A large phone maker sells accessories under its own name and wants a handheld three-axis gimbal for phones. Its customers film while walking and get shaky, tilted pictures. They also want to put the phone down on a table and film themselves. The gimbal should fold to go into a small bag, come with a small detachable stand, and have no loose cable to catch.

We supply it complete. The contract is reviewed every year, so the customer wants few different precision parts to approve, each of a kind that more than one shop can make.

The user clips in the phone, switches on and films, with the phone lying or upright. Phones of different widths must work without added weights. The controls must be in reach of the holding hand. Use is indoors and in dry weather.

| Need | Target or limit |
|---|---|
| Yearly volume | 100,000 |
| Phone | up to 240 g; 60 to 78 mm wide, 10 mm thick, 160 mm long |
| Speed about each axis | 150°/s, reached in 0.2 s |
| Turning about the handle | at least 300° |
| Change from lying to upright phone | 90°, powered |
| Mass with stand | 450 g at most |
| Folded, without stand or phone | 190 x 140 x 55 mm at most |
| Running time, phone balanced | 6 h at an average of 1.1 W |
| Charging | Micro USB type B, 5 V, 1 A |
| Thread for the stand and other tripods | 1/4-20 UNC |
| Stability on the stand, with phone, any pose | 5° slope |
| Pull on either side of the phone holder, fully open | 50 N |
| Torque on the fold when set up | 1 N m |
| Air temperature | 0 to 40 °C |

The designer's answer:

**What the phone asks of the joints**

A 240 g phone weighs 2.35 N. Reaching 150°/s (2.6 rad/s) in 0.2 s means 13 rad/s². A phone 160 mm long has 0.24 x 0.16² / 12 = 0.00051 kg m², so turning it end over end takes 0.007 N m. Balance matters more: each millimetre off centre costs 0.0024 N m all the time.

The hardest case for the bearings is the handle held level. About 4.6 N then hangs 100 mm beyond the handle's end, which is 0.46 N m.

**Four choices that set the layout**

| Question | Chosen | Rejected, and why |
|---|---|---|
| Drive | motor directly on each axis | Geared motor: 0.5° of backlash is about 14 pixels in a picture 1920 wide that covers 70° |
| Wires across the joints | hollow shafts, with end stops | Slip rings: three more precision parts, and 300° doesn't need them |
| Holding the phone | two jaws that move together | One moving jaw: from 60 to 78 mm the centre shifts 9 mm, or 0.021 N m of the motor's 0.03 |
| Locking the fold | face teeth | Friction faces: at 4.5 mm mean radius, two faces and a coefficient of 0.2 need 1 / (2 x 0.2 x 0.0045) = 556 N, more than fingers give through an M4 knob |

The chain is grip, pan motor, short link, fold hinge, sloping arm, roll motor, curved arm, tilt motor, clamp. The roll axis passes the pan axis 78 mm from the roll motor's gap, and the phone lies about 24 mm beyond. Phone and clamp (0.30 kg x 23 mm) thus balance roughly 90 g of roll motor, drum and arm at 77 mm.

**One motor, three times**

All three joints share stator, cup, shaft, sleeve, nut and board. The bought stator is 28 x 5 mm and gives 0.03 N m rated, 0.05 N m at 1 A.

| Axis | To reach full speed | Available |
|---|---|---|
| Pan | 0.017 N m, estimated, with the arms | 0.05 N m peak |
| Roll | 0.008 N m, phone upright | 0.05 N m peak |
| Tilt | 0.009 N m, with the phone's width and the clamp | 0.05 N m peak |

Weight out of balance adds an estimated 0.016 N m at most with a 240 g phone, within the rated torque. With the pan axis level, each 10 g less of phone costs up to 0.0023 N m, so the buyer must name the lightest one. The worst sum is 0.033 N m.

Two 6 x 10 x 3 mm ball bearings sit with their centres 6 mm apart. The level handle loads the worse one with 0.46 / 0.006 + 4.6 / 2 = 79 N, against a static rating of 218 N. A wave washer preloads them. The lock nut stops on a shoulder of the shaft, so the assembler's hand doesn't set the preload.

**A fold that is rigid open and shut**

The knob's M4 bolt presses a toothed pad into the arm's cheek. At 4 mm mean radius, 1 N m is 250 N on the teeth, and their 40° flanks push back with 250 x tan 40° = 210 N. Finger torque of 0.3 N m gives about 0.3 / (0.2 x 0.004) = 375 N. Part of that goes into the pad's taper, so the lock needs a test.

Fourteen teeth suit both positions: five pitches are 128.6°, and the arm folds through 129°. One and a half turns of the knob free 1.05 mm, more than the 0.75 mm tooth space. Folded, a tab on the grip enters a notch in the roll drum, because unpowered motors hold nothing.

**Clamp**

Each jaw runs on two 2.5 mm rods with springs, and a pinion between two racks keeps the phone centred. The jaws' faces stand 50 mm apart shut and 95 mm open; their lips open to 86.6 mm, so a 78 mm phone passes. Each spring has about 0.21 N/mm. At 60 mm a jaw presses with 6 N; at a friction coefficient of 0.4 the two hold 4.8 N, twice the phone's weight.

**Grip, cell and stand**

An 18650 cell of 2200 mAh holds 8.1 Wh, or 7.4 h at 1.1 W before losses. A slimmer 14500 cell of 800 mAh would last 2.7 h. The cell and the main board in front of it lead to a grip of 40 x 35 mm.

The brass tripod nut is trapped between the shells. Its nose ends 0.4 mm short of the sole, so the stand clamps the grip's floor and not the nut alone. Three legs fold on spring pins, whose friction holds them.

**Materials and processes at 100,000 a year**

| Pieces | Material | Process |
|---|---|---|
| Shells, keys, trigger, joystick cap, covers, caps | ABS | injection moulded |
| Pan housing, both arms, knob, thrust pad, tripod hub, legs | PA6-GF30 | injection moulded |
| Clamp back, face plate, jaws | PC-ABS | injection moulded |
| Pinion; light guide | acetal; PC | injection moulded |
| Bearing sleeve | aluminium 6061-T6 | turned, drilled |
| Rotor cup | steel DC01 | drawn, plated |
| Hollow shaft | steel C10C | turned, riveted into the cup |
| Lock nut, tripod nut | brass C360 | turned from hexagon bar |
| Guide rods; jaw springs | stainless 304 | headed; coiled |
| Tripod stud | steel C10C | headed, threads rolled |
| Jaw pads, feet | NBR | pressed |
| Boards | FR4 | surface mount |
| Foam pads; label | foam; PET | die cut |

The arms are open channels, so that a core can form them, with a cover over the wires. An open channel twists easily; crossed 1 mm ribs inside brace it. Glass-filled nylon goes where stiffness counts, ABS into the grip's wide closed box and the covers.

Stators, magnets, bearings, cell, switches, joystick, connectors and screws are bought.

**Wires through a 2.4 mm hole**

Four 28 AWG cores carry motor power, ground and a two-wire bus. Bundled two by two they are about 1.5 mm across and pass the lined shafts. Their plug, 5.2 mm wide, doesn't. So the crimped contacts are fed through first and pushed into the plug afterwards. The harness has slack at the fold.

**Building and opening it**

1. Build the three motors and boards aside.
2. Fit the pan motor, keys and main board into the front shell.
3. Join sloping arm, link, pad and knob; lay the harness and close the link.
4. Screw the link to the pan rotor; add nut and cell, and close the grip.
5. Fit the curved arm, then the clamp; plug in and close the covers.
6. Screw on the tripod.

Two screws open the grip for the cell. The caps over the motor screws are held by adhesive tape and can be prised off.

**Check against the brief**

| Target | Verdict |
|---|---|
| 100,000 a year, few precision parts | met: moulding, turning, drawing and heading; one motor design with four precision metal parts |
| Phone size | met: 50 to 86.6 mm between the jaws, 13 mm under the lips; 160 mm of length pass about 2 mm above the roll drum |
| 240 g at 150°/s in 0.2 s | to be tested: 0.033 of 0.05 N m |
| Turning 300° | met: 330° |
| Lying to upright | met: 90° used, 125° free that way |
| 450 g | to be weighed: estimate 370 to 400 g |
| Folded size | met: about 169 x 125 x 46 mm |
| 6 h at 1.1 W | to be tested: 7.4 h before losses |
| Charging socket, 1/4-20 thread | met: Micro USB type B for 5 V, 1.8 A; 1/4-20 UNC nut. The charger's heat at 1 A is still to be worked out |
| 5° slope | to be tested: estimated between 7° and 9° in the worst pose |
| 50 N on a jaw | to be tested: a pull at the phone's height, 11 mm above the rods, bends them at about 180 MPa, and their press fit must hold |
| 1 N m on the fold | to be tested: about 1.3 N m estimated with slippery teeth |
| No loose cable | met: harnesses run in shafts and covered arms, and between the ears at the fold |
| Controls in reach | to be tested in the hand: they lie 95 to 112 mm above the sole |
| 0 to 40 °C, dry | to be tested; the 0.5 mm running gaps have no seals |

Weak spots still open:
- Peak torque needs 1 A x 3.6 ohm = 3.6 V, so it fades as the cell empties. The worst sum needs about 2.5 V; the cut-off must lie above that plus losses.
- The joints go limp without power, so a low cell must give warning first.
- The sloping arm gives an estimated 0.5 mm per newton sideways at the phone. With 0.30 kg that swings at about 13 Hz: the control must be worked out for it, or the arm stiffened.

design.py (build123d, millimetres) builds the pieces and their assembly, and ends with product, the parts list, where each made piece names the folder of its shop programs. Its other words: bodies: what moves as one, the first standing still; joins: how the copies of a body hold; joints: a tree, each at 0 in the pose drawn; after: joints that move first; holds_by: the pair that keeps a setting, or hand, or load; lifted: off the floor for this move; stops: copies that meet at the end of a range; couples: gears, screws, belts and cables; springs: their two ends; cables: drawn only; order: each copy with the way it comes from, and how far; show: about six seconds of the product at work; comes_out: pulls right out; carries: the load of its use; yearly: how many are made in a year; spec: the ratings, loads, sizes and flows of such a product; drives: what moves each axis; tools: tool points with their payload. Part 1 of 3:

FILE: design.py
"""Folding three-axis phone gimbal on its mini tripod."""

import math
from functools import cache

from build123d import *


# ---------------------------------------------------------------- skeleton
FOOT = 44  # underside of the grip over the table
PAN_AT, PAN_LEAN = (-11.3, 135), 15  # middle of the grip's deck (x, z over the grip's underside)
HINGE = (40.5, 22)  # fold hinge, out from the pan axis and over the deck
ARM_LENGTH, ARM_BEND, NECK = 63.5, 30, 30.5  # hinge to bend, the bend, bend to roll axis
ROLL_RISE, ARM_KINK = 24, 16  # the roll axis rises toward the clamp; the tilt axis is this far off square to it
ROLL_AT = (96.5, 3)  # middle of the roll gap, seen from the back of the tilt housing
ROLL_POSE, TILT_POSE, TRIPOD_POSE = 3, -55, -88
PAN_RANGE, ROLL_RANGE, TILT_RANGE = (-60, 270), (-163, 177), (-240, 95)
FILMING = {"pan": 104, "roll": -80, "tilt": -30}  # the phone lies level and its screen faces the joystick; the middle of the pan range
FOLDED_TILT = 55
GAP = 0.5  # running gap of each drum

# ---------------------------------------------------------------- mouldings
WALL, COVER, RIB, DRAFT = 1.6, 1.3, 1, 0.7
EDGE = 1.2  # edge radius of the arms
GLUE = 0.06  # play of a glued peg
SMALL_SCREW, SHELL_SCREW = (1.7, 5, 3.2, 1.4), (2.2, 6.5, 4.2, 1.8)  # thread, length, head across and high
PILOT_D, PASS_D, BOSS_D, PILOT_DEPTH = 1.4, 2, 3.8, 4.9  # for the small screw
WELL_D, WELL_OUT, WELL_DEPTH, WELL_FLOOR = 3.6, 5.6, 1.5, 1  # sunk seat of its head
M2, M2_PASS, M2_HEAD = 2, 2.2, (4, 1.6)  # the rotors' screws
STATOR_SCREW, STATOR_PITCH, STATOR_PASS = (1.6, 4, 3.2, 1.3), 0.35, 1.9

# ---------------------------------------------------------------- motor, the same in all three joints; depths from the rotor's outer face
CUP_SHEET, CUP_BORE, CUP_DEPTH, CUP_BEND, CUP_COLLAR = 1.21, 31, 9, 2.5, 0.8
ROTOR_HOLES = [(8.3, a) for a in (90, 180, 270)]  # the free side lets the harness out
STATOR_HOLES = [(11.5, a) for a in (60, 180, 300)]
ROTOR_DOWEL, STATOR_DOWEL, DOWEL_D, DOWEL_HEIGHT = (11.5, 225), (11.5, 0), 2, 1  # moulded pegs clock rotor and stator
LEAD_HOLE, LEAD_HOLE_D, LEAD_PITCH = (10.7, 152), 5, 1.27  # the plug of the three phases
PHASE_PLUG, PHASE_PIN, PHASE_SOCKET = 1.5, (0.45, 1.9), (4.2, 2.2, 2.2)
STATOR_D, STATOR_BORE, STACK_TOP, STACK, COIL_END, SLOTS, AIR_GAP = 28, 13, 3.5, 5, 0.9, 12, 0.25
BEARING = (6, 10, 3)  # MR106ZZ
BEARING_TOPS, BEARING_RACE, BEARING_BALL, BEARING_LAND, BEARING_SEAT = (2, 8), 8, 1.2, 8.8, 9.99
FLANGE_D, FLANGE_TOP, FLANGE_BACK, SEAT_D, SLEEVE_D = 28, 9.9, 11.9, 14.6, 12.94
SPIGOT_D, SPIGOT_BORE, SPIGOT_END, WEB = 13.5, 11.8, 13.9, 1.4  # the spigot is the pilot of web and board
SHAFT_HEAD, SHAFT_NECK, SHAFT_BORE, SHAFT_END = (9, 1.2), 7, 3, 14.8
SHAFT_THREAD, SHAFT_PITCH, SHAFT_RELIEF, JOURNAL_EDGE = 5, 0.5, (4.3, 1.1), 0.1
SHAFT_PLAY, SHAFT_COLLAR = 0.02, (8.6, 1.7)
JOURNAL = BEARING[0] - 0.01  # the inner rings slide, so that the wave washer preloads them against the sleeve's shoulders
SHAFT_LINER = (2.4, 15.6)  # bore and length of the sleeving round the wires
WASHER = (6.1, 7.8, 0.4)  # as fitted
NUT_HEX, NUT_BARREL, NUT_LENGTH, NUT_COLLAR = 9.525, 7.95, 3.5, 1.2
SENSOR_RING = (8, 11, 2)
LEAD_IN = 0.3
JOINT_BOARD_D, JOINT_BOARD_NOTCH, THIN_BOARD = 33, 4.2, 0.8
JOINT_SOCKETS = [(13.2, 0, 90), (12.4, 265, 175)]  # radius, angle, turn: harness in, harness out
DRUM_SCREW_R = 17.3  # the cover's screw in a drum

# ---------------------------------------------------------------- grip; heights over its underside
GRIP_WALL, GRIP_RIB, DECK_EDGE, HEEL_EDGE = 1.8, 1.2, 0.8, 1.5
GRIP_ROWS = [  # height, back, front, half width, x of the widest line, fullness at back and front, narrowing of the nose
    (0, -19, 20.3, 17.5, 0, 2.4, 3, 0),
    (30, -19.5, 20.6, 17.5, 0, 2.4, 3, 0),
    (95, -19.5, 20.6, 17.5, 0, 2.4, 3, 0),
    (105, -19.5, 20.7, 17.5, 0, 2.4, 3, 0),
    (110, -20.8, 20.8, 17.7, -1, 2.3, 3.1, 0.01),
    (115, -24.6, 21, 18.8, -5, 2.2, 3.5, 0.07),
    (121, -28.9, 21.3, 20.3, -10.5, 2, 4.2, 0.14),
    (128, -31, 21.5, 21.2, -11.8, 2, 4.5, 0.18),
    (143, -32, 21.7, 21.4, -11.4, 2, 4.5, 0.18)]
GRIP_LEVELS = (-1, 11, 23, 35, 47, 59, 70, 80, 88, 95, 100, 104, 107, 110, 113, 116, 119, 122, 126, 131, 137, 143)
SEAM_KNEE, SEAM_STEP, COLLAR = 110, (-12, 122.5), 9  # the seam runs up, back, and round under the collar
REVEAL = (0.3, 0.5)  # width and depth of the groove along the seam
COLLAR_BORE, COLLAR_X, PAN_SINK = (16.8, 17), -12.4, 1.4  # half axes and middle; the pan motor's seat under the deck
CEILING = [(30, 125.5), (19.4, 125.5), (18.5, 127), (16, 128.4), (11.5, 129.6), (6, 130.2)]  # y, z of the room under the collar
PANEL_Z, PANEL, PANEL_FOOT, PANEL_FACE, PANEL_SLOPE = 105.5, (25, 40, 9), 16, 22.3, 15
STICK_Z, STICK_CAP, STICK_TOP, STICK_ROCK = 110.5, (14.4, 2.6), 24.2, 8
STICK_SOCKET, STICK_GRIP, STICK_SLIT = 4, 0.2, (0.8, 5)  # the cap's socket: depth, how much closer its lips are than the stem, slit
DISH, DISH_CORNER, DISH_DEPTH, DISH_HOLE = 18.2, 6.5, 2, 8
KEY_Z, KEY_Y, KEY_D, KEY_TOP = 95, 4.6, 7, 23.2
ZOOM_X, ZOOM_Z, ZOOM_D, ZOOM_TOP, ZOOM_SEAT = 6.2, (97.5, 112), 6.8, 19, 14.8
TRIGGER_Z, TRIGGER, TRIGGER_TOP, TRIGGER_SEAT = 101.5, (9, 11, 3.5), -20.7, -16.5
KEY_PLAY, KEY_FLANGE, KEY_TRAVEL, ZOOM_STEM = 0.15, (0.6, 0.9), 0.25, 1.4
KEY_FLOAT = 0.3  # between a key's flange and the shell, so that no tolerance holds a switch down
LAMP_Z, LAMP_D, LAMP_BODY = 99.6, 1.7, 3
TAB, TAB_TOP = (24.5, 3, 4.3), 0.5  # storage tab at the back of the head: reach, width, height; under the deck
PAN_LUG, PAN_RIB = (17.3, 19.4, 5.5, 2.4), (3, 1.8)  # inner and outer radius, width, height; the rib that meets it
BOARD_X, BOARD_THICK, BOARD_HALF, BOARD_Z = 8, 1, 13, (36, 121.5)
BOARD_SCREWS = [(y, z) for z in (56, 89.5, 118.5) for y in (-10.3, 10.3)]
MAIN_SOCKETS, CELL_SOCKET = [(-4, 116, 180), (4, 116, 180)], (8, 101, 0)  # y, z, turn: to the pan board, to the roll board
USB_Z, USB_MOUTH, USB_WINDOW = 70, 13.8, (8.7, 11.5, 2)  # Micro USB type B, with room for the plug's body
SHELL_SCREWS, SHELL_BOSS, SHELL_WELL, SHELL_GRIP = (9.7, 87.6), 4.5, (4.6, 6.8), 1.6
CELL_D, CELL_LENGTH, CELL_AT, END_PAD = 18.6, 68, (-4, 16), (15, 4)  # 18650 with its protection; the bay is 71 long, and foam takes up the rest
CRADLE_D, CRADLE_EASE = 19, 0.6  # the foam presses the cell into the rear cradles; the front one stands off
CRADLE_Z, CELL_PAD, CELL_PADS = (24, 40, 56, 72), (10, 14, 4), (46, 68)
LIP_Z, LIP_Y, LIP_REACH = (17, 88), (14.3, 15.55), 2.5
TRIPOD_THREAD, TRIPOD_PITCH = 6.35, 1.27  # 1/4-20 UNC camera thread, ISO 1222
SOCKET_HEX, SOCKET_NOSE, SOCKET_HEIGHT = 11.112, 9, 6
SOCKET_SEAT, SOCKET_SINK = 1.9, 0.4  # the nose ends short of the sole, so that the tripod clamps the floor under the hexagon

# ---------------------------------------------------------------- pan housing and fold hinge; heights over the deck
PAN_R, PAN_TOP, PAN_DRAFT, PAN_CAP, PAN_WELL = 21.4, 18, 2, (23, 1.1), (10.6, 12.8)
PAN_GROOVE = (18.8, 0.3)  # radius and size of the line round the top
ROTOR_FLOOR = 2  # under the rotor's screws
LINK_HALF, LINK_FLARE, LINK_UNDER, LINK_MOUTH = 14.4, 8, 3, 21.5
EAR_R, EAR_IN, EAR_SEAT, EAR_SLOPES = 9.3, 11.05, 14.1, (38, 42)
SLOT_FLOOR, ROOF_END, HOOD = 15, 34.2, (27, 31, 35.5, 20.3, 7.5)  # hood: foot, crest, end, height, half width
LINK_SCREWS, WIRE_SLOT = [(26, -6), (26, 6)], 4
BOLT, BOLT_PASS, BOLT_SEAT, BOLT_PRESS = (4, 35, 7, 2.8), 4.2, 18.3, 0.1  # M4 x 35
HINGE_NUT, NUT_SEAT, NUT_BOSS, NUT_PRESS = (7, 3.2), 13.3, (11.5, 16.8), 0.1
KNOB_D, KNOB_LENGTH, KNOB_FLUTES, KNOB_FLUTE, KNOB_CAP = 18.2, 9.4, 12, (2.2, 0.7, 2.6), (15, 1.2)
KNOB_GROOVE, KNOB_SKIRT = (5.2, 7.1, 6.5), 0.5
LOCK_TEETH, LOCK_RADII, LOCK_HEIGHT, LOCK_FLANK, LOCK_TIP = 14, (2.9, 5.1), 0.75, 40, 0.05  # face teeth of cheek and thrust pad, which mesh open and folded
THRUST_D, THRUST_TAPER, THRUST_GRIP = 10.3, 15, 0.06  # circle within the pad's flats, which wedge in the knob's ear
CHEEK_LAND = (12.6, 11)  # the other cheek bears on the nut's ear

# ---------------------------------------------------------------- sloping arm, in the roll motor's frame
DRUM_R, DRUM_BACK, ROLL_ROTOR_Z = 21.5, 16, 9.3
ARM_HALF, ARM_THICK, HINGE_UNDER, ARM_FLARE, BEND_R = 11.9, 10.5, 4, 10, 8
CHEEK_Y, BARREL_R, POCKET, SHOULDER, COVER_START = (8.5, 10.2), 3.6, (16, 4.5), 9.8, 8.6
ARM_SCREWS = (-28.5, -67)
BRACE_DRAFT, BRACE_PLAY, BRACE_NOTCH = 0.55, 0.15, (3.6, 2)  # the crossed ribs in both arms, and their notches for the harness
BESIDE_BOSS = 4.6  # the harness passes the covers' screws
ROLL_LUG, ROLL_LUG_TURN = (22, 24.2, 2.6, 3.6), 8  # inner and outer radius, width, reach over the gap

# ---------------------------------------------------------------- curved arm, in the tilt motor's frame
TILT_R, TILT_HEIGHT, TILT_FLARE = 20.8, 18, 14
BEAM_HALF, BEAM_TOP, BEAM_ROOT, BEAM_BENDS = 11.1, 9.6, (-3.4, -18.3), (50, 100)
ROTOR_R, ROTOR_LENGTH, ROTOR_EDGE, ROTOR_BOSS = (21.5, 20.5), 15.3, 1.5, 4.2
ROLL_CAP, ROOT_BLEND = (24, 2.8, 1.05), 0.8
DRUM_COLLAR, DRUM_SLOT, DRUM_FOOT = 11.6, 3.4, 3  # pilot round the shaft's head, the harness's way out of it, the dowel's foot
PIP, NOTCH = (23.3, 2.6, 3.2), (9.5, 3.1, 18.4)  # reach, width, length; start, width, radius of its floor
TILT_LUG = (23.3, 27.5, 2.6, 17.8, 11.8)  # reach of rib and toe, width, their heights
BEAM_SCREWS = (27, 64)

# ---------------------------------------------------------------- clamp; heights over its back
TRAY, TRAY_EDGE, PLATEAU = (23, 22, 9.6), 2, (20.6, 18.4, 0.7)
TRAY_FLOOR, FACE_THICK = 1.5, 1.2
LABEL = (40, 18, 0.2)
TILT_PIP = (22.8, -52, 2.8, 6, 3.6)  # radius, angle, width, length, height
FACE_SCREWS, FACE_RIB = [(-17.6, 0), (17.6, 0)], (20.4, 19.6, 5.8)  # the ribs' place, length and lower edge
IMU_BOARD, IMU_Z, IMU_HOLE, IMU_SCREWS, IMU_SOCKET = (30, 20), 5.6, 5.6, [(-12.4, 0), (12.4, 0)], (-8.5, 5.2)
JAW_OUT, JAW_IN, JAW_TIP, JAW_KNEE, JAW_SHOULDER, JAW_EDGE = 31, 25.3, (21.2, 23.3), 16.8, 20.5, 2
HORN, HORN_R, SADDLE, SADDLE_R, JAW_WALL, PAD_PROUD = 28.6, 4, 16.5, 19, 1.8, 0.4
JAW_TRAVEL = 22.5  # the jaws open from 50 to 95, and their tips to 86.6
JAW_POCKET, ROD_CORE = (4.9, 6.6), (7.4, 3, 1.9, 5.5)  # middle and height; over each rod: middle, width, height, depth
ROD_Y, ROD_Z, ROD_WAY = (17.7, 12.6), 4.2, 5.6  # each jaw's rods go in through two holes in the other jaw
ROD_D, ROD_HEAD, ROD_PLAY = 2.5, (4.8, 2), 0.2
ROD_SEAT, ROD_PRESS = 6, 0.05  # the knurled end is pressed down to the floor of its hole in the jaw
GUIDE, JAW_STOP = (19, 4.1), (2, 4.2)
RAIL_START, RAIL_GAP, RAIL_PLAY = -20.3, 2.4, 0.15
SPRING_D, SPRING_WIRE, SPRING_COILS, SPRING_FREE = 3.6, 0.4, 33, 49.5
STOP_SADDLE = SPRING_D / 2 + 0.1  # the spring runs through the stops under and over each rod
MODULE, PRESSURE_ANGLE, PINION_TEETH, BACKLASH = 0.5, 20, 16, 0.08  # a pinion between two racks keeps the phone centred
RACK_Y, RACK_Z, RACK_PLAY, RACK_RIB = (3.55, 6.1), (2.5, 5.4), 0.1, 6  # tips and back, underside and top
PINION_PIVOT, PINION_PLAY = (2.6, 4.4), 0.15  # the harness comes up through the pivot

# ---------------------------------------------------------------- tripod
HUB_R, HUB_BOWL, PIVOT, LEG_DROP = 16.5, 8, (10.5, 34.2), 25
HUB_WALL, HUB_BOSS = 1.9, 12.4
LEG_ROOT, LEG_END, LEG_SHOULDER, LEG_HALF, LEG_SLOPE, LEG_KEEL, LEG_TIP_R = 6.8, 78.5, 14, 10.5, 13, -5.4, 20
LEG_RIBS, LEG_CHAMFER = (27, 47, 67), 32
TONGUE, EYE_R = (4.7, 5.2, 3), 3.2  # half width, top, start of its stop face
PIN, PIN_WALL, PIN_TAPER, PIN_SLOT = (2, 22), 0.4, 0.45, 0.35  # ISO 8752, as fitted
EYE_D = 1.9  # tight on the spring pin, whose friction holds the leg
STUD_HEAD, STUD_SEAT, STUD_PROUD, STUD_THREAD = (9.5, 2.2), 38.5, 5, 6

# ---------------------------------------------------------------- bought electrics
ACH, ACH_PLUG, ACH_PITCH = (1.8, 4.3, 1.4), (0.4, 3.4, 1.1), 1.2  # JST ACH: width beyond the poles, length, height
HARNESS_POLES, CELL_POLES = 4, 5
TACT, TACT_HEIGHT, TACT_BUTTON, TACT_SPAN = (6, 3.5), 7, 3.5, 9
SIDE_SWITCH, SIDE_BUTTON = (4.5, 2.6, 3.3), (2, 0.8, 1.2)
STICK_BODY, STICK_PIVOT, STICK_STEM = (15, 5.5), 3, (2.4, 11.5)
USB = (7.5, 5, 2.6)
CORE, WIRE_BEND = 0.6, 3.8


def sin(angle):
    return math.sin(math.radians(angle))


def cos(angle):
    return math.cos(math.radians(angle))


def tan(angle):
    return math.tan(math.radians(angle))


def polar(radius, angle):
    return radius * cos(angle), radius * sin(angle)


def xz(frame, x, z):
    """A point of a frame that is turned about Y, in the frame round it."""
    spot = (frame * Pos(x, 0, z)).position
    return spot.X, spot.Z


def crossing(point, angle, z):
    """Where the line through point, rising at angle, reaches the height z."""
    return point[0] + (z - point[1]) / tan(angle), z


# ---------------------------------------------------------------- frames
NECK_Z = ARM_THICK - DRUM_BACK
CHEEK_R = ARM_THICK - HINGE_UNDER
ARM_RISE = 90 - ROLL_RISE - ARM_BEND + PAN_LEAN
FOLD_ANGLE = 180 - ARM_RISE  # the arm lies flat on the pan housing
HEAD = Pos(PAN_AT[0], 0, PAN_AT[1]) * Rot(0, PAN_LEAN, 0)  # the deck, in the grip
FOLD = Pos(HINGE[0], 0, HINGE[1]) * Rot(0, -ARM_RISE, 0)  # the hinge, in the pan housing; X runs along the arm
ARM_ROOT = Pos(-NECK, 0, NECK_Z) * Rot(0, ARM_BEND, 0) * Pos(-ARM_LENGTH, 0, -HINGE_UNDER)  # the same, in the sloping arm
ROLL_END = Pos(ROLL_AT[0], 0, ROLL_AT[1]) * Rot(0, ARM_KINK - 90, 0)  # the roll gap, in the curved arm
LEG = Pos(PIVOT[0], 0, PIVOT[1]) * Rot(0, LEG_DROP, 0)  # an open leg, in the hub
GRIP = Pos(0, 0, FOOT)
PAN = GRIP * HEAD
ROLL = PAN * FOLD * ARM_ROOT.inverse()
ROLLED = ROLL * Rot(0, 0, ROLL_POSE)
TILT = ROLLED * ROLL_END.inverse()
CLAMP = TILT * Pos(0, 0, TILT_HEIGHT + GAP) * Rot(0, 0, TILT_POSE)
TRIPOD = Rot(0, 0, TRIPOD_POSE)
LEGS = [TRIPOD * Rot(0, 0, a) * LEG for a in (0, 120, 240)]
STATORS = [PAN * Pos(0, 0, FLANGE_BACK - PAN_SINK), ROLL * Pos(0, 0, ROLL_ROTOR_Z) * Rot(0, 0, 180), TILT * Pos(0, 0, TILT_HEIGHT + GAP)]
ROTORS = [STATORS[0], ROLLED * Pos(0, 0, ROLL_ROTOR_Z) * Rot(0, 0, 180), CLAMP * Rot(0, 0, 180)]
FLIP = Rot(180, 0, 0)
UNDER_WEB = Pos(0, 0, -FLANGE_BACK - WEB) * FLIP  # a joint board, in its motor
TO_FRONT = Location(Plane.YZ)  # Z toward the control face, Y up
TO_BACK = Location(Plane((0, 0, 0), x_dir=(0, -1, 0), z_dir=(-1, 0, 0)))
TO_KNOB = Location(Plane.XZ)
HINGE_PIN = Pos(HINGE[0], 0, HINGE[1]) * TO_KNOB
LEG_HINGES = [Rot(0, 0, a) * LEG * TO_KNOB for a in (0, 120, 240)]
HUB_UNDER = PIVOT[1] - LEG_ROOT
TRIPOD_AXIS = -PIVOT[0]  # in a folded leg
LINK_SEAT = LINK_UNDER + WELL_DEPTH
PAN_SKIRT = PAN_R - (LINK_UNDER - GAP) * tan(PAN_DRAFT)
SHAFT_SHOULDER = BEARING_TOPS[1] + BEARING[2] + WASHER[2]  # the lock nut stops here, which sets the wave washer's preload
NUT_END = SHAFT_SHOULDER + NUT_LENGTH
WINDING_END = STACK_TOP + STACK + COIL_END + 0.1
DRUM_DRAFT = ARM_KINK + 1  # what stands in the roll drum is drawn square to the tilt axis
DRUM_THROAT = SHAFT_HEAD[0] + GLUE - 2 * (ROTOR_LENGTH - ROLL_ROTOR_Z - SHAFT_HEAD[1] + LEAD_IN) * tan(DRUM_DRAFT)
LOCK_ROOT = CHEEK_Y[1] + LOCK_HEIGHT  # the thrust pad's face
LOCK_TURNS, BOLT_PITCH = 1.5, 0.7  # so many turns of the knob let the teeth pass
LOCK_LIFT = round(LOCK_TURNS * BOLT_PITCH, 2)
KEY_X, ZOOM_Y, TRIGGER_X = PANEL_FACE - GRIP_WALL - KEY_FLOAT, KEY_FLOAT - ZOOM_SEAT, TRIGGER_SEAT + KEY_FLOAT  # the keys' flanges
SIDE_SWITCH_Y = ZOOM_Y + ZOOM_STEM + SIDE_SWITCH[1] / 2 + SIDE_BUTTON[1]
ROD_START = ROD_HEAD[1] + 0.2 - TRAY[0]  # the head's underside, on which the spring sits
ROD_LENGTH, SPRING_FITTED = TRAY[0] + ROD_SEAT - ROD_START, GUIDE[0] - ROD_START
PINION_R = MODULE * PINION_TEETH / 2
JAW_RATIO = math.radians(PINION_R)  # mm for each degree of the pinion


# ================================================================ shapes that many pieces use
def outline(points, plane=Plane.XY):
    """A closed polygon; a third number rounds that corner."""
    with BuildSketch(plane) as sketch:
        with BuildLine():
            Polyline(*[p[:2] for p in points], close=True)
        make_face()
        for p in points:
            if len(p) > 2:
                fillet(sketch.vertices().sort_by_distance((p[0], p[1], 0))[0], p[2])
    face = sketch.sketch.face()
    return face if face.normal_at().dot(plane.z_dir) > 0 else -face


def turned(points):
    """A section (r, z), revolved about Z."""
    with BuildPart() as body:
        revolve(outline(points, Plane.XZ), Axis.Z)
    return body.part


def slab(points, half=40):
    """A side view (x, z), drawn out to both sides."""
    with BuildPart() as body:
        extrude(outline(points, Plane.XZ), half, both=True)
    return body.part


def peg(d, z0, z1, lean=0.0):
    """A round boss or hole along Z: d across at z0, narrowing toward z1."""
    r = d / 2
    return turned([(0, z0), (r, z0), (r - abs(z1 - z0) * tan(lean), z1), (0, z1)])


def ring(bore, d, z0, z1):
    return turned([(bore / 2, z0), (d / 2, z0), (d / 2, z1), (bore / 2, z1)])


def pad(width, length, z0, z1, corner=0.0, lean=0.0):
    """A rectangular boss or pocket along Z: width x length at z0, narrowing toward z1."""
    with BuildPart() as body:
        with BuildSketch(Plane.XY.offset(z0)):
            RectangleRounded(width, length, corner) if corner else Rectangle(width, length)
        extrude(amount=z1 - z0)
        if lean:
            draft(body.faces().filter_by(lambda f: abs(f.normal_at().Z) < 0.5), Plane((0, 0, z0), z_dir=(0, 0, z1 - z0)), lean)
    return body.part


def hexagon(across_flats, z0, z1):
    with BuildPart() as body:
        with BuildSketch(Plane.XY.offset(z0)):
            RegularPolygon(across_flats / 2, 6, major_radius=False)
        extrude(amount=z1 - z0)
    return body.part


def thrust_wedge(d, z0, z1):
    """The thrust pad's taper has one flat to two teeth, so that they mesh whichever way round it goes in."""
    with BuildPart() as body:
        with BuildSketch(Plane.XY.offset(z0)):
            RegularPolygon(d / 2, LOCK_TEETH // 2, major_radius=False)
        extrude(amount=z1 - z0, taper=-THRUST_TAPER)
    return body.part


def wedge(half, z0, z1, lean=DRAFT):
    """Everything between two drafted side faces: half wide at z0, narrowing toward z1."""
    narrow = half - abs(z1 - z0) * tan(lean)
    with BuildPart() as body:
        extrude(outline([(-half, z0), (half, z0), (narrow, z1), (-narrow, z1)], Plane.YZ), 130, both=True)
    return body.part


def keyhole(radius, half, reach, flare, z0, z1, lean=DRAFT):
    """A drum with an arm toward X, blended in plan and narrowing upward from z0."""
    with BuildPart() as body:
        with BuildSketch(Plane.XY.offset(z0)) as plan:
            Circle(radius)
            with Locations((reach / 2, 0)):
                Rectangle(reach, 2 * half)
            fillet(plan.vertices().filter_by(lambda v: 0 < v.X < radius), flare)
        extrude(amount=z1 - z0, taper=lean)
    return body.part


def web_holes(rotor_z, turn=0, flare=0):
    """The openings of a web that carries a motor: pilot, screws and phase socket."""
    waist = LEAD_IN if flare else 0
    with BuildPart() as holes:
        for d, places in ((SPIGOT_D + 0.1, [(0, 0)]), (STATOR_PASS, STATOR_HOLES), (LEAD_HOLE_D + 0.2, [LEAD_HOLE])):
            with Locations(*[polar(*p) for p in places]):
                add(peg(d, -FLANGE_BACK - waist, -FLANGE_BACK - WEB, -flare))
                if flare:  # a leaning web's holes open to both sides
                    add(peg(d, -FLANGE_BACK - waist, -FLANGE_BACK, -flare))
    return Pos(0, 0, rotor_z) * Rot(0, 0, turn) * holes.part


def rotor_holes(z0, z1, turn=0):
    """The openings of a floor that is screwed to a rotor: pilot and screws."""
    with BuildPart() as holes:
        add(peg(SHAFT_HEAD[0] + 0.1, z0, z1))
        with Locations(*[polar(r, a + turn) for r, a in ROTOR_HOLES]):
            add(peg(M2_PASS, z0, z1))
    return holes.part


def dowel(place, z, way, turn=0):
    """A moulded peg that clocks a rotor or a stator; it tapers enough for the leaning web and drum."""
    return Rot(0, 0, turn) * Pos(*polar(*place), z) * peg(DOWEL_D - GLUE, 0, way * DOWEL_HEIGHT, DRUM_DRAFT)


def pilot(z0, z1):
    return peg(PILOT_D, z0, z1, DRAFT - 0.1)


def screw_boss(z0, z1):
    """A boss for the small screw, with its mouth at z0 and its root toward z1."""
    way = math.copysign(1, z1 - z0)
    with BuildPart() as boss:
        add(peg(BOSS_D, z0, z1, -DRAFT))
        add(pilot(z0, z0 + way * PILOT_DEPTH), mode=Mode.SUBTRACT)
    return boss.part


def well_hole(seat):
    """The sunk seat of a cover's screw, whose head bears at the height seat."""
    return turned([(0, seat - 6), (WELL_D / 2 + 0.1, seat - 6), (WELL_D / 2, seat), (PASS_D / 2, seat), (PASS_D / 2, seat + 2), (0, seat + 2)])


def braces(screws, half, cover_line):
    """Three crosses of ribs from screw to screw, which keep an arm's open channel from twisting; cover_line(lift) is their lower edge."""
    (first, _), (last, _) = screws
    slant = math.degrees(math.atan2(half, abs(last - first) / 4))
    with BuildPart() as ribs:
        for t in (0, 0.5, 1):
            x, foot = (a + t * (b - a) for a, b in zip(*screws))
            for s in (-1, 1):
                with Locations(Pos(x, 0) * Rot(0, 0, s * slant)):
                    add(pad(2 * half / sin(slant) + 2, RIB, foot - 9, foot + 20, lean=-BRACE_DRAFT))
        add(under_line(cover_line(BRACE_PLAY)), mode=Mode.SUBTRACT)
        for t in (0, 0.5, 1):
            for s in (-1, 1):
                notch = Pos(first + t * (last - first) + s * BESIDE_BOSS / tan(slant), BESIDE_BOSS) * Rot(0, 0, s * slant) * pad(BRACE_NOTCH[0], 2 * RIB, -30, 40)
                add(notch & under_line(cover_line(BRACE_NOTCH[1])), mode=Mode.SUBTRACT)
        add([Pos(x, 0) * peg(WELL_OUT + 0.6, seat + WELL_FLOOR, seat - 8, -2) for x, seat in screws], mode=Mode.SUBTRACT)
    return ribs.part


def under_line(line):
    return slab([*line, (line[-1][0], -45), (line[0][0], -45)])


# ================================================================ motor
def make_rotor_cup():
    r = CUP_BORE / 2
    with BuildPart() as cup:
        add(turned([(SHAFT_NECK / 2, 0), (r + CUP_SHEET, 0, CUP_BEND + CUP_SHEET), (r + CUP_SHEET, -CUP_DEPTH), (r, -CUP_DEPTH),
                    (r, -CUP_SHEET, CUP_BEND), (SHAFT_NECK / 2, -CUP_SHEET)]))
        with Locations(*[polar(*h) for h in ROTOR_HOLES]):  # collars give the screws one diameter of thread
            add(peg(M2 + CUP_SHEET, -CUP_SHEET, -CUP_SHEET - CUP_COLLAR))
            Hole(M2 / 2)
        with Locations(polar(*ROTOR_DOWEL)):
            Hole(DOWEL_D / 2, CUP_SHEET)
    return cup.part


def shaft_section():
    """From the rotor's outer face down the outside, to the foot of the bore."""
    bore, neck, journal, c = SHAFT_BORE / 2, (SHAFT_NECK - SHAFT_PLAY) / 2, JOURNAL / 2, LEAD_IN
    (collar, under), (relief, wide), crest = SHAFT_COLLAR, SHAFT_RELIEF, SHAFT_THREAD / 2
    return [(neck, 0), (neck, -CUP_SHEET), (collar / 2, -CUP_SHEET), (collar / 2, -under), (neck, -under), (neck, -BEARING_TOPS[0]),
            (journal, -BEARING_TOPS[0]), (journal, JOURNAL_EDGE - SHAFT_SHOULDER), (journal - JOURNAL_EDGE, -SHAFT_SHOULDER), (relief / 2, -SHAFT_SHOULDER),
            (relief / 2, -SHAFT_SHOULDER - wide), (crest, -SHAFT_SHOULDER - wide), (crest, c - SHAFT_END), (crest - c, -SHAFT_END), (bore + c, -SHAFT_END),
            (bore, c - SHAFT_END)]


def make_hollow_shaft():
    """Its head is riveted over the rotor cup, and is the pilot of the link that the rotor drives."""
    (head, top), bore, c = SHAFT_HEAD, SHAFT_BORE / 2, LEAD_IN
    with BuildPart() as shaft:
        revolve(outline([(bore, top - c), (bore + c, top), (head / 2 - c, top), (head / 2, top - c), (head / 2, 0), *shaft_section()], Plane.XZ), Axis.Z)
    return shaft.part


def make_bearing_sleeve():
    seat, land, tube, c = BEARING_SEAT / 2, BEARING_LAND / 2, SLEEVE_D / 2, LEAD_IN
    top, upper, lower, bottom = -BEARING_TOPS[0], -BEARING_TOPS[0] - BEARING[2], -BEARING_TOPS[1], -BEARING_TOPS[1] - BEARING[2]
    with BuildPart() as sleeve:
        add(turned([(seat + c, top), (tube - c, top), (tube, top - c), (tube, -STACK_TOP - STACK), (SEAT_D / 2, -STACK_TOP - STACK), (SEAT_D / 2, -FLANGE_TOP),
                    (FLANGE_D / 2, -FLANGE_TOP), (FLANGE_D / 2, -FLANGE_BACK), (SPIGOT_D / 2, -FLANGE_BACK), (SPIGOT_D / 2, c - SPIGOT_END),
                    (SPIGOT_D / 2 - c, -SPIGOT_END), (SPIGOT_BORE / 2, -SPIGOT_END), (SPIGOT_BORE / 2, bottom), (seat + c, bottom), (seat, bottom + c),
                    (seat, lower), (land, lower), (land, upper), (seat, upper), (seat, top - c)]))
        with Locations(*[polar(*h) for h in STATOR_HOLES]):
            Hole(STATOR_SCREW[0] / 2)
        with Locations(polar(*LEAD_HOLE)):
            Hole(LEAD_HOLE_D / 2)
        with Locations(polar(*STATOR_DOWEL)):
            Hole(DOWEL_D / 2)
    return sleeve.part


def make_lock_nut():
    """A thin bearing nut, tightened on the shaft's shoulder."""
    with BuildPart() as nut:
        add(peg(NUT_BARREL, 0, NUT_LENGTH))
        chamfer(nut.edges().sort_by(Axis.Z)[-1], LEAD_IN / 2)
        add(hexagon(NUT_HEX, 0, NUT_COLLAR))
        Hole(SHAFT_THREAD / 2)
    return nut.part


def make_stator_stack():
    with BuildPart() as stack:
        with BuildSketch(Plane.XY.offset(-STACK_TOP)):
            Circle(STATOR_D / 2)
            Circle(STATOR_D / 2 - 1, mode=Mode.SUBTRACT)
            with PolarLocations(STATOR_D / 2, SLOTS, 180 / SLOTS):
                Rectangle(3, 1.6, mode=Mode.SUBTRACT)  # slot openings
            with PolarLocations(10.7, SLOTS):
                Rectangle(5.2, 2.2)  # teeth
            Circle(8.5)
            Circle(STATOR_BORE / 2, mode=Mode.SUBTRACT)
        extrude(amount=-STACK)
    return stack.part


def make_stator_winding():
    middle = -STACK_TOP - STACK / 2
    with BuildPart() as winding:
        with BuildSketch(Plane.YZ.offset(8.7)) as turn:
            with Locations((0, middle)):
                RectangleRounded(4.4, STACK + 2 * COIL_END, 1.2)
                Rectangle(2.2, STACK, mode=Mode.SUBTRACT)
        coil = extrude(amount=4, mode=Mode.PRIVATE)
        with PolarLocations(0, SLOTS):
            add(coil)
        add(ring(18.4, 22, -WINDING_END, -STACK_TOP - STACK - 0.5))  # links between the coils
    return winding.part


def make_phase_plug():
    """The winding ends on three pins; their round carrier lies in the sleeve's flange."""
    with BuildPart() as plug:
        add(peg(LEAD_HOLE_D - 0.1, 0, -PHASE_PLUG))
        with GridLocations(LEAD_PITCH, 0, 3, 1):
            add(peg(PHASE_PIN[0], -PHASE_PLUG, -PHASE_PLUG - PHASE_PIN[1]))
    return plug.part


def make_phase_socket():
    with BuildPart() as socket:
        add(pad(*PHASE_SOCKET[:2], 0, PHASE_SOCKET[2]))
        with GridLocations(LEAD_PITCH, 0, 3, 1):
            add(peg(PHASE_PIN[0], 0.2, PHASE_SOCKET[2]), mode=Mode.SUBTRACT)
    return socket.part


def make_ring(bore, d, height):
    with BuildPart() as body:
        Cylinder(d / 2, height, align=(Align.CENTER, Align.CENTER, Align.MAX))
        Hole(bore / 2)
    return body.part


def ball_track(play):
    return Pos(0, 0, -BEARING[2] / 2) * Torus(BEARING_RACE / 2, BEARING_BALL / 2 + play, mode=Mode.PRIVATE)


def make_inner_ring():
    with BuildPart() as race:
        add(make_ring(BEARING[0], BEARING_RACE, BEARING[2]))
        add(ball_track(0))
    return race.part


def make_outer_ring():
    with BuildPart() as race:
        add(make_ring(BEARING_RACE + 0.05, *BEARING[1:]))
        add(ball_track(0.02), mode=Mode.SUBTRACT)
    return race.part


def make_joint_board():
    with BuildPart() as board:
        with BuildSketch():
            Circle(JOINT_BOARD_D / 2)
            Circle(SPIGOT_D / 2 + 0.05, mode=Mode.SUBTRACT)
            with Locations((-DRUM_SCREW_R, 0)):
                Circle(JOINT_BOARD_NOTCH / 2, mode=Mode.SUBTRACT)  # a boss under the web clocks it
            with Locations(*[polar(*h) for h in STATOR_HOLES]):
                Circle(STATOR_PASS / 2, mode=Mode.SUBTRACT)
        extrude(amount=THIN_BOARD)
    return board.part


# ================================================================ grip
def grip_row(z):
    """The grip's sizes at any height, on curves that pass through the rows without overshoot."""
    rates = [[(v - u) / (b[0] - a[0]) for u, v in zip(a, b)] for a, b in zip(GRIP_ROWS, GRIP_ROWS[1:])]
    slopes = [rates[0], *([2 * p * q / (p + q) if p * q > 0 else 0 for p, q in zip(a, b)] for a, b in zip(rates, rates[1:])), rates[-1]]
    k = max(i for i in range(len(rates)) if i == 0 or GRIP_ROWS[i][0] <= z)
    step = GRIP_ROWS[k + 1][0] - GRIP_ROWS[k][0]
    t = (z - GRIP_ROWS[k][0]) / step
    return [(1 + 2 * t) * (1 - t) ** 2 * a + t * (1 - t) ** 2 * step * p + t * t * (3 - 2 * t) * b + t * t * (t - 1) * step * q
            for a, b, p, q in zip(GRIP_ROWS[k], GRIP_ROWS[k + 1], slopes[k], slopes[k + 1])]


def grip_section(z, wall):
    _, back, front, half, mid, n_back, n_front, pinch = grip_row(z)
    lean = [math.hypot(1, b - a) for a, b in zip(grip_row(z - 0.5), grip_row(z + 0.5))]
    points = []
    for angle in range(-180, 180, 15):
        reach, n = (front - wall - mid, n_front) if cos(angle) > 0 else (mid - back - wall * lean[1], n_back)
        u, v = polar((abs(cos(angle)) ** n + abs(sin(angle)) ** n) ** (-1 / n), angle)
        nose = max(u, 0)
        points.append(Vector(mid + reach * u, (half - wall * lean[3]) * v * (1 - pinch * nose * nose * (3 - 2 * nose)), z))
    return Wire([Edge.make_spline(points, periodic=True, parameters=list(range(len(points) + 1)))])


@cache
def grip_body(wall=0.0):
    """The grip's outside, on a flat sole; with wall, the room in it."""
    rise, deck = 50 * tan(DRAFT) if wall else 0, wall / GRIP_WALL * (PAN_SINK + WEB)
    with BuildPart() as body:
        add(Solid.make_loft([grip_section(z, wall) for z in GRIP_LEVELS]))
        add(slab([(-50, wall + rise), (0, wall), (50, wall + rise), xz(HEAD, 60, -deck), xz(HEAD, -40, -deck)]), mode=Mode.INTERSECT)
        if not wall:
            fillet(body.faces().filter_by(GeomType.PLANE).sort_by(Axis.Z)[-1].edges(), DECK_EDGE)
            fillet(body.edges().filter_by(lambda e: e.center().Z < 1 and e.geom_type != GeomType.LINE), HEEL_EDGE)
    return body.part


def behind_seam():
    step = crossing(xz(HEAD, 0, -COLLAR), -PAN_LEAN, 0)
    return slab([(0, -30), (0, SEAM_KNEE), SEAM_STEP, (SEAM_STEP[0], (step[0] - SEAM_STEP[0]) * tan(PAN_LEAN)), xz(HEAD, -60, -COLLAR), (-75, -30)], 60)


def behind_reveal():
    return Pos(-REVEAL[0], 0, -REVEAL[0] / 2) * behind_seam()


def under_deck(foot):
    """What lies under the deck and behind the seam's plane."""
    x0, z0 = xz(HEAD, 0, -PAN_SINK - WEB)
    return slab([(-40, foot), (-0.5, foot), *((x, z0 - (x - x0) * tan(PAN_LEAN)) for x in (-0.5, -40))])


def collar_bore():
    """The room for the pan motor's board, open toward the foot of the grip."""
    top, deep = PAN_AT[1] + 4, 18
    with BuildPart() as bore:
        for z, grow in ((top, 0), (top - deep, deep * tan(DRAFT - 0.1))):
            with BuildSketch(Plane((COLLAR_X, 0, z))):
                Ellipse(*[r + grow for r in COLLAR_BORE])
        loft()
        add(under_deck(0), mode=Mode.INTERSECT)
    return bore.part


def head_ceiling():
    """What the front shell's core can reach under the collar."""
    arch = [(CEILING[0][0], -20), *CEILING]
    with BuildPart() as room:
        extrude(outline(arch + [(-y, z) for y, z in arch[::-1]], Plane.YZ.offset(-31)), 62, taper=DRAFT - 0.1)
    return room.part


def nut_cage():
    """The block that holds the tripod nut by its flats, from the seam toward +Z."""
    top = SOCKET_SINK + SOCKET_HEIGHT
    with BuildPart() as cage:
        with Locations((0, top - GRIP_RIB / 2)):  # braces it to the wall against the tripod's torque
            add(pad(2 * GRIP_ROWS[0][3], GRIP_RIB, 0, 25, lean=-DRAFT))
        with Locations((0, (top + GRIP_RIB) / 2)):
            add(pad(SOCKET_HEX + 0.2 + 2 * GRIP_RIB, top + GRIP_RIB + 0.2, 0, 25, lean=-DRAFT))
    return cage.part


def nut_pocket():
    """The room in the cage; the hexagon lies flat on its floor."""
    top = SOCKET_SINK + SOCKET_HEIGHT + 0.1
    with BuildPart() as pocket:
        add(pad(SOCKET_HEX + 0.2, 2 * top, 0, 25, lean=DRAFT))
        split(bisect_by=Plane((0, SOCKET_SEAT, 0), z_dir=(0, 1, 0)))
    return pocket.part


def cradle(z, start, end, ease=0.0):
    """A rib across a shell, hollowed for the cell."""
    tip = GRIP_RIB / 2
    root = tip + abs(end - start) * tan(DRAFT)
    with BuildPart() as rib:
        add(slab([(start, z - tip), (end, z - root), (end, z + root), (start, z + tip)]))
        with Locations((CELL_AT[0] + (CRADLE_D - CELL_D) / 2 + ease, 0)):
            add(peg(CRADLE_D, 0, 100), mode=Mode.SUBTRACT)
    return rib.part


def dish(grow, z0, z1, lean=0.0):
    """The joystick's hollow, a square with wide corners."""
    return Pos(0, 0, STICK_Z) * TO_FRONT * pad(DISH + 2 * grow, DISH + 2 * grow, z0, z1, DISH_CORNER + grow, lean)


def storage_tab():
    (reach, wide, high), root = TAB, PAN_R - 3
    with BuildPart() as tab:
        flare = wide / 2 + (reach - root) * tan(DRAFT)
        extrude(outline([(-root, -flare), (-root, flare), (-reach, wide / 2), (-reach, -wide / 2)], Plane.XY.offset(-TAB_TOP)), -high)
        add(slab([(0, -TAB_TOP), (-reach, -TAB_TOP), (high * tan(PAN_LEAN) - reach, -TAB_TOP - high, 0.4), (0, -TAB_TOP - high)]), mode=Mode.INTERSECT)
    return HEAD * tab.part


def panel(inset, foot):
    width, height, corner = (v - k * inset for v, k in zip(PANEL, (2, 2, 1)))
    with BuildPart() as body:
        with Locations(Pos(0, 0, PANEL_Z) * TO_FRONT):
            add(pad(width, height, foot, PANEL_FACE - inset, corner, PANEL_SLOPE))
        if not inset:
            fillet(body.faces().sort_by(Axis.X)[-1].edges(), 1)
    return body.part


def front_openings():
    """Joystick dish, key holes and lamp hole in the control face."""
    floor = PANEL_FACE - DISH_DEPTH
    with BuildPart() as holes:
        add(dish(0.1, PANEL_FACE + 1, floor, 3))
        with Locations(Pos(0, 0, STICK_Z) * TO_FRONT):
            add(peg(DISH_HOLE, floor - 2, floor + 1))
        with Locations(*[Pos(0, y, KEY_Z) * TO_FRONT for y in (-KEY_Y, KEY_Y)]):
            add(peg(KEY_D + 2 * KEY_PLAY, floor - 1, PANEL_FACE + 1))
        with Locations(Pos(0, 0, LAMP_Z) * TO_FRONT):
            add(peg(LAMP_D, floor - 2, PANEL_FACE + 1))
    return holes.part


def zoom_holes(reach=25):
    with BuildPart() as holes:
        with Locations(*[Pos(ZOOM_X, 0, z) * TO_KNOB for z in ZOOM_Z]):
            add(peg(ZOOM_D + 2 * KEY_PLAY, ZOOM_SEAT - 0.3, reach, -DRAFT))
    return holes.part


def usb_window(reach=25):
    with BuildPart() as hole:
        with Locations(Pos(BOARD_X - USB[2] / 2, 0, USB_Z) * TO_KNOB):
            add(pad(*USB_WINDOW[:2], 0.3 - USB_MOUTH, -reach, USB_WINDOW[2], -1))
    return hole.part


@cache
def make_front_shell():
    back = PANEL_FACE - DISH_DEPTH - WEB
    (lip_in, lip_out), (lug_in, lug_out, lug_wide, lug_high) = LIP_Y, PAN_LUG
    with BuildPart() as room:
        add(grip_body(GRIP_WALL))
        add(head_ceiling(), mode=Mode.INTERSECT)
        add(panel(GRIP_WALL, PANEL_FOOT))
        add(dish(1.3, back, PANEL_FACE, -3), mode=Mode.SUBTRACT)
        with Locations(Pos(0, 0, LAMP_Z) * TO_FRONT):
            add(peg(LAMP_BODY + 0.8, back, PANEL_FACE, -3), mode=Mode.SUBTRACT)
        with Locations(*[Pos(0, y, z) * TO_FRONT for y, z in BOARD_SCREWS]):
            add(screw_boss(BOARD_X + BOARD_THICK, 25), mode=Mode.SUBTRACT)
        with Locations(TO_FRONT):
            add(nut_cage(), mode=Mode.SUBTRACT)
        with Locations(*[Pos(0, 0, z) * TO_FRONT for z in SHELL_SCREWS]):
            add(peg(SHELL_BOSS, 0, 25, -DRAFT), mode=Mode.SUBTRACT)
        with Locations(Pos(0, 0, SHELL_SCREWS[0] - 1.5) * TO_FRONT):  # ties the lower boss to the nut's cage
            add(pad(SHELL_BOSS - 0.5, 2.4, 0, 25, lean=-DRAFT), mode=Mode.SUBTRACT)
        add((TO_FRONT * nut_pocket()) & grip_body(GRIP_WALL))
        add(cradle(CRADLE_Z[0], 1, 25, CRADLE_EASE), mode=Mode.SUBTRACT)
        with Locations(Pos(0, -ZOOM_SEAT - 5, sum(ZOOM_Z) / 2) * TO_FRONT):  # flat seat for the zoom keys
            add(pad(10, ZOOM_Z[1] - ZOOM_Z[0] + 10, 0.5, 15, lean=-0.5), mode=Mode.SUBTRACT)
    with BuildPart() as shell:
        add(grip_body())
        add(panel(0, PANEL_FOOT))
        add(storage_tab())
        with Locations(HEAD):
            add(slab([(lug_in, 0), (lug_out, 0), (lug_out - lug_high * tan(PAN_LEAN + 1), lug_high), (lug_in, lug_high)], lug_wide / 2))
        add(behind_seam(), mode=Mode.SUBTRACT)
        add(room.part, mode=Mode.SUBTRACT)
        for s in (-1, 1):  # lips that locate the rear shell
            lip = [(-LIP_REACH, lip_in + 0.05), (-LIP_REACH, lip_out - 0.1), (0, lip_out), (0, lip_out + 1), (8, lip_out + 0.6), (12.5, lip_in + 0.4), (12.5, lip_in - 0.15)]
            extrude(outline([(x, s * y) for x, y in lip], Plane.XY.offset(LIP_Z[0])), LIP_Z[1] - LIP_Z[0])
        add(collar_bore(), mode=Mode.SUBTRACT)
        with Locations(HEAD):
            add(peg(FLANGE_D + 0.3, -PAN_SINK, 0.5, -PAN_LEAN - 1), mode=Mode.SUBTRACT)
            add(web_holes(FLANGE_BACK - PAN_SINK, flare=PAN_LEAN + 1), mode=Mode.SUBTRACT)
            add(dowel(STATOR_DOWEL, -PAN_SINK, 1))
        with Locations(HEAD * Pos(-DRUM_SCREW_R, 0, -PAN_SINK - WEB)):  # clocks the board
            add(peg(JOINT_BOARD_NOTCH - 0.1, 0, -THIN_BOARD, PAN_LEAN + 1))
        with Locations(*[Pos(0, 0, z) * TO_FRONT for z in SHELL_SCREWS]):
            add(peg(0.8 * SHELL_SCREW[0] + 0.05, 0, 10, DRAFT - 0.1), mode=Mode.SUBTRACT)
        add(peg(SOCKET_NOSE + 0.2, -1, GRIP_WALL + 1), mode=Mode.SUBTRACT)
        add([front_openings(), zoom_holes(), usb_window()], mode=Mode.SUBTRACT)
    return shell.part


def rear_openings(grow=0.0):
    """The trigger's window and the two deep screw wells."""
    with BuildPart() as holes:
        with Locations(Pos(0, 0, TRIGGER_Z) * TO_BACK):
            add(pad(*[v + 2 * (KEY_PLAY + grow) for v in TRIGGER[:2]], -TRIGGER_SEAT, 25, TRIGGER[2] + KEY_PLAY + grow, -DRAFT))
        with Locations(*[Pos(0, 0, z) * TO_BACK for z in SHELL_SCREWS]):
            add(peg(SHELL_WELL[0] + 2 * grow, SHELL_GRIP - grow, 25, -DRAFT))
    return holes.part


@cache
def make_rear_shell():
    with BuildPart() as room:
        add(grip_body(GRIP_WALL))
        with Locations(TO_BACK):
            add(nut_cage(), mode=Mode.SUBTRACT)
        with Locations(*[Pos(0, 0, z) * TO_BACK for z in SHELL_SCREWS]):
            add(peg(SHELL_WELL[1], 0, 25, -DRAFT), mode=Mode.SUBTRACT)
        add((TO_BACK * nut_pocket()) & grip_body(GRIP_WALL))
        for z in CRADLE_Z:
            add(cradle(z, CELL_AT[0], -25), mode=Mode.SUBTRACT)
        with Locations(Pos(0, 0, TRIGGER_Z) * TO_BACK):
            add(pad(TRIGGER[0] + 3, TRIGGER[1] + 3, -TRIGGER_SEAT, 25, TRIGGER[2] + 1.5, -2), mode=Mode.SUBTRACT)
    with BuildPart() as shell:
        add(grip_body() & behind_reveal())
        add(grip_body(REVEAL[1]) & behind_seam())
        add(room.part, mode=Mode.SUBTRACT)
        add(rear_openings(), mode=Mode.SUBTRACT)
        with Locations(*[Pos(0, 0, z) * TO_BACK for z in SHELL_SCREWS]):
            add(peg(SHELL_SCREW[0] + 0.3, -1, SHELL_GRIP + 1), mode=Mode.SUBTRACT)
        add(peg(SOCKET_NOSE + 0.2, -1, GRIP_WALL + 1), mode=Mode.SUBTRACT)
    return shell.part


def key_section(d, height, stem):
    """A round key: its flange bears at z = 0, its stem reaches the switch."""
    r, (lip, flange) = d / 2, KEY_FLANGE
    return [(0, height), (r - height * tan(DRAFT), height, 0.8), (r, 0), (r + lip, 0), (r + lip, -flange), (r - 1, -flange), (r - 1.1, height - 1.3),
            (1.35, height - 1.3), (1.25, -stem), (0, -stem)]


def make_front_key():
    with BuildPart() as key:
        revolve(outline(key_section(KEY_D, KEY_TOP - KEY_X, KEY_X - BOARD_X - BOARD_THICK - TACT_HEIGHT), Plane.XZ), Axis.Z)
    return key.part


def make_zoom_key():
    with BuildPart() as key:
        revolve(outline(key_section(ZOOM_D, ZOOM_TOP + ZOOM_Y, ZOOM_STEM), Plane.XZ), Axis.Z)
    return key.part

def make_trigger():
    (width, length, corner), height, (lip, flange) = TRIGGER, TRIGGER_X - TRIGGER_TOP, KEY_FLANGE
    button, cup = TRIGGER_X - BOARD_X + TACT_HEIGHT, TACT_BUTTON / 2 + 0.1
    with BuildPart() as key:
        add(pad(width, length, 0, height, corner, DRAFT))
        fillet(key.faces().sort_by(Axis.Z)[-1].edges(), 0.8)
        add(pad(width + 2 * lip + 0.4, length + 2 * lip + 0.4, -flange, 0, corner + lip))
        add(pad(width - 2 * RIB, length - 2 * RIB, -flange, height - 1.4, corner - RIB, 1), mode=Mode.SUBTRACT)
        add(peg(TACT_BUTTON + 2.5, height - 1.4, button - 1.5, DRAFT - 0.1))  # the stem's cup lies over the switch's button
        add(turned([(0, height - 1.4), (1.3, height - 1.4), (1.5, button), (cup, button), (cup, button - 1.5 + LEAD_IN), (cup + LEAD_IN / 2, button - 1.5), (0, button - 1.5)]), mode=Mode.SUBTRACT)
    return key.part


def make_joystick_cap():
    (d, thick), socket = STICK_CAP, STICK_TOP - BOARD_X - BOARD_THICK - STICK_STEM[1]
    bore, lips, mouth = STICK_STEM[0] / 2, (STICK_STEM[0] - STICK_GRIP) / 2, -socket - STICK_SOCKET
    with BuildPart() as cap:
        add(turned([(0, -0.3), (d / 2 - 2.2, -0.3), (d / 2 - 1.6, 0), (d / 2 - 0.05, 0, 0.8), (d / 2, -thick), (d / 2 - 1.1, -thick), (d / 2 - 1.2, -1.5),
                    (2.4, -1.5), (2.3, mouth), (bore + 0.2, mouth), (lips, mouth + 0.5), (bore, -socket), (0.8, -socket), (0.75, -1.5), (0, -1.5)]))
        add(pad(6, STICK_SLIT[0], mouth, mouth + STICK_SLIT[1], lean=1), mode=Mode.SUBTRACT)
    return cap.part


def make_light_guide():
    tip, body = DISH_DEPTH + WEB, PANEL_FACE - DISH_DEPTH - WEB - BOARD_X - BOARD_THICK - 1.3
    with BuildPart() as guide:
        add(peg(LAMP_D - GLUE, 0, tip))
        add(peg(LAMP_BODY, 0, -body, 1))
    return guide.part


def make_tripod_nut():
    with BuildPart() as nut:
        add(peg(SOCKET_NOSE, 0, SOCKET_HEIGHT))
        chamfer(nut.edges().sort_by(Axis.Z)[0], LEAD_IN)
        add(hexagon(SOCKET_HEX, SOCKET_SEAT - SOCKET_SINK, SOCKET_HEIGHT))
        Hole(TRIPOD_THREAD / 2)
    return nut.part


def make_main_board():
    with BuildPart() as board:
        with BuildSketch():
            with Locations((0, sum(BOARD_Z) / 2)):
                RectangleRounded(2 * BOARD_HALF, BOARD_Z[1] - BOARD_Z[0], 1.5)
            with Locations(*BOARD_SCREWS):
                Circle(PASS_D / 2, mode=Mode.SUBTRACT)
            with Locations((0, SHELL_SCREWS[1])):
                Circle(SHELL_BOSS / 2 + 0.45, mode=Mode.SUBTRACT)
        extrude(amount=BOARD_THICK)
    return board.part


def make_end_pad():
    with BuildPart() as foam:
        Cylinder(END_PAD[0] / 2, END_PAD[1], align=(Align.CENTER, Align.CENTER, Align.MAX))
    return foam.part


def make_cell_pad():
    with BuildPart() as foam:
        with BuildSketch():
            RectangleRounded(*CELL_PAD[:2], 1)
        extrude(amount=CELL_PAD[2])
    return foam.part


# ================================================================ pan housing, hinge and knob
def link_underside(lift=0.0):
    """The link's lower edge in side view, from the drum to the ear."""
    rise = EAR_SLOPES[1]
    touch = (HINGE[0] + (EAR_R - lift) * sin(rise), HINGE[1] - (EAR_R - lift) * cos(rise))
    return [(15, LINK_UNDER + lift), (*crossing(touch, rise, LINK_UNDER + lift), 14 - lift), touch]


def link_slot():
    """The room between the ears, down to the bar on which the open arm rests."""
    bar = xz(FOLD, 20, -CHEEK_R)
    with BuildPart() as slot:
        add(slab([(15, PAN_TOP), (ROOF_END, PAN_TOP), (ROOF_END, SLOT_FLOOR), crossing(bar, ARM_RISE, SLOT_FLOOR), bar, (bar[0], 40), (15, 40)]))
        add(wedge(EAR_IN + (40 - HINGE[1]) * tan(0.55), 40, 0, 0.55), mode=Mode.INTERSECT)
    return slot.part


def link_channel(grow=0.0):
    """The harness's way under the link."""
    end, roof = xz(FOLD, -4, -CHEEK_R)[0] + grow, PAN_TOP - WALL + grow
    with BuildPart() as channel:
        add(slab([(15, 0), (15, roof), (ROOF_END, roof), (ROOF_END, SLOT_FLOOR), (end - 0.2, SLOT_FLOOR), (end, 0)]))
        add(wedge(EAR_IN + 0.6 + grow, 0, PAN_TOP, 1), mode=Mode.INTERSECT)
        add(peg(2 * (LINK_MOUTH - grow), 0, PAN_TOP, -DRAFT), mode=Mode.SUBTRACT)
    return channel.part


@cache
def make_pan_housing():
    rise, floor, (well_in, well_out) = EAR_SLOPES[0], FLANGE_BACK - PAN_SINK, PAN_WELL
    touch = (HINGE[0] - EAR_R * sin(rise), HINGE[1] + EAR_R * cos(rise))
    skirt, roof, (foot, crest, end, height, half) = PAN_R - WALL, PAN_TOP - WALL, HOOD
    with BuildPart() as side_view:
        add(slab([(-30, GAP), (15, GAP), *link_underside(), HINGE, touch, (*crossing(touch, rise, PAN_TOP), 6), (-30, PAN_TOP)]))
        with Locations(HINGE_PIN):
            Cylinder(EAR_R, 80)
    with BuildPart() as housing:
        add(keyhole(PAN_R, LINK_HALF, 60, LINK_FLARE, GAP, 35, PAN_DRAFT))
        add(side_view.part, mode=Mode.INTERSECT)
        fillet(housing.edges().filter_by(lambda e: e.center().Z > PAN_TOP - 0.1 and e.geom_type != GeomType.LINE or e.center().Z > PAN_TOP and e.length < 25), 1)
        add(peg(2 * PAN_R, GAP, LINK_UNDER + 1, PAN_DRAFT))
        add(ring(2 * PAN_SKIRT, 60, 0, LINK_UNDER), mode=Mode.SUBTRACT)
        add(link_slot(), mode=Mode.SUBTRACT)
        add(slab([(foot, PAN_TOP), (crest, height, 3), (end, height, 1), (end, roof), (foot, roof)], half))
        add(link_channel(), mode=Mode.SUBTRACT)
        add(turned([(0, 0), (skirt, 0), (skirt - roof * tan(PAN_DRAFT), roof), (well_out + 0.2, roof), (well_out, floor), (0, floor)]), mode=Mode.SUBTRACT)
        add(turned([(0, floor + ROTOR_FLOOR), (well_in, floor + ROTOR_FLOOR), (well_in + 0.1, PAN_TOP - PAN_CAP[1]), (PAN_CAP[0] / 2 + 0.1, PAN_TOP - PAN_CAP[1]),
                    (PAN_CAP[0] / 2 + 0.15, PAN_TOP), (0, PAN_TOP)]), mode=Mode.SUBTRACT)
        add(rotor_holes(floor - 1, floor + 2), mode=Mode.SUBTRACT)
        with Locations((16, 0)):  # the harness leaves the well and the skirt
            add(pad(15, WIRE_SLOT, 0, roof, lean=DRAFT), mode=Mode.SUBTRACT)
        add(dowel(ROTOR_DOWEL, floor, -1))
        with Locations(Rot(0, 0, -sum(PAN_RANGE) / 2) * Pos(-PAN_LUG[0] - PAN_RIB[0] / 2, 0)):  # meets the deck's lug just beyond both ends of the range
            add(pad(*PAN_RIB, GAP, roof, lean=-BRACE_DRAFT))
        radius, fine = PAN_GROOVE
        line = outline([(radius - fine / 2, PAN_TOP), (radius, PAN_TOP - fine), (radius + fine / 2, PAN_TOP)], Plane.YZ)
        revolve(line, Axis.Z, 180, mode=Mode.SUBTRACT)
        with Locations(*LINK_SCREWS):
            add(screw_boss(LINK_SEAT + WELL_FLOOR, roof))
        with Locations(HINGE_PIN):
            add(thrust_wedge(THRUST_D - THRUST_GRIP, LOCK_ROOT, 20), mode=Mode.SUBTRACT)
            add(peg(NUT_BOSS[0], -NUT_BOSS[1], -EAR_IN - 1, -3))
            add(hexagon(HINGE_NUT[0] - NUT_PRESS, -20, -NUT_SEAT), mode=Mode.SUBTRACT)
            Cylinder(BOLT_PASS / 2, 40, mode=Mode.SUBTRACT)
    return housing.part


def make_link_cover():
    with BuildPart() as cover:
        add(slab([*link_underside(), *link_underside(COVER)[::-1]]))
        add(pad(2 * (xz(FOLD, -4, -CHEEK_R)[0] - 0.25), 2 * EAR_IN + 0.7, LINK_UNDER, PAN_TOP, lean=1), mode=Mode.INTERSECT)
        add(peg(2 * LINK_MOUTH + 0.5, LINK_UNDER, PAN_TOP, -DRAFT), mode=Mode.SUBTRACT)
        with Locations(*LINK_SCREWS):
            add(peg(WELL_OUT, LINK_SEAT + WELL_FLOOR, LINK_UNDER + COVER / 2, -2))
            add(well_hole(LINK_SEAT), mode=Mode.SUBTRACT)
    return cover.part


def make_disc(d, thick):
    with BuildPart() as disc:
        Cylinder(d / 2, thick, align=(Align.CENTER, Align.CENTER, Align.MIN))
        fillet(disc.edges().sort_by(Axis.Z)[-1], 0.4)
    return disc.part


def make_pan_cap():
    return make_disc(*PAN_CAP)


def make_knob_cap():
    return make_disc(*KNOB_CAP)
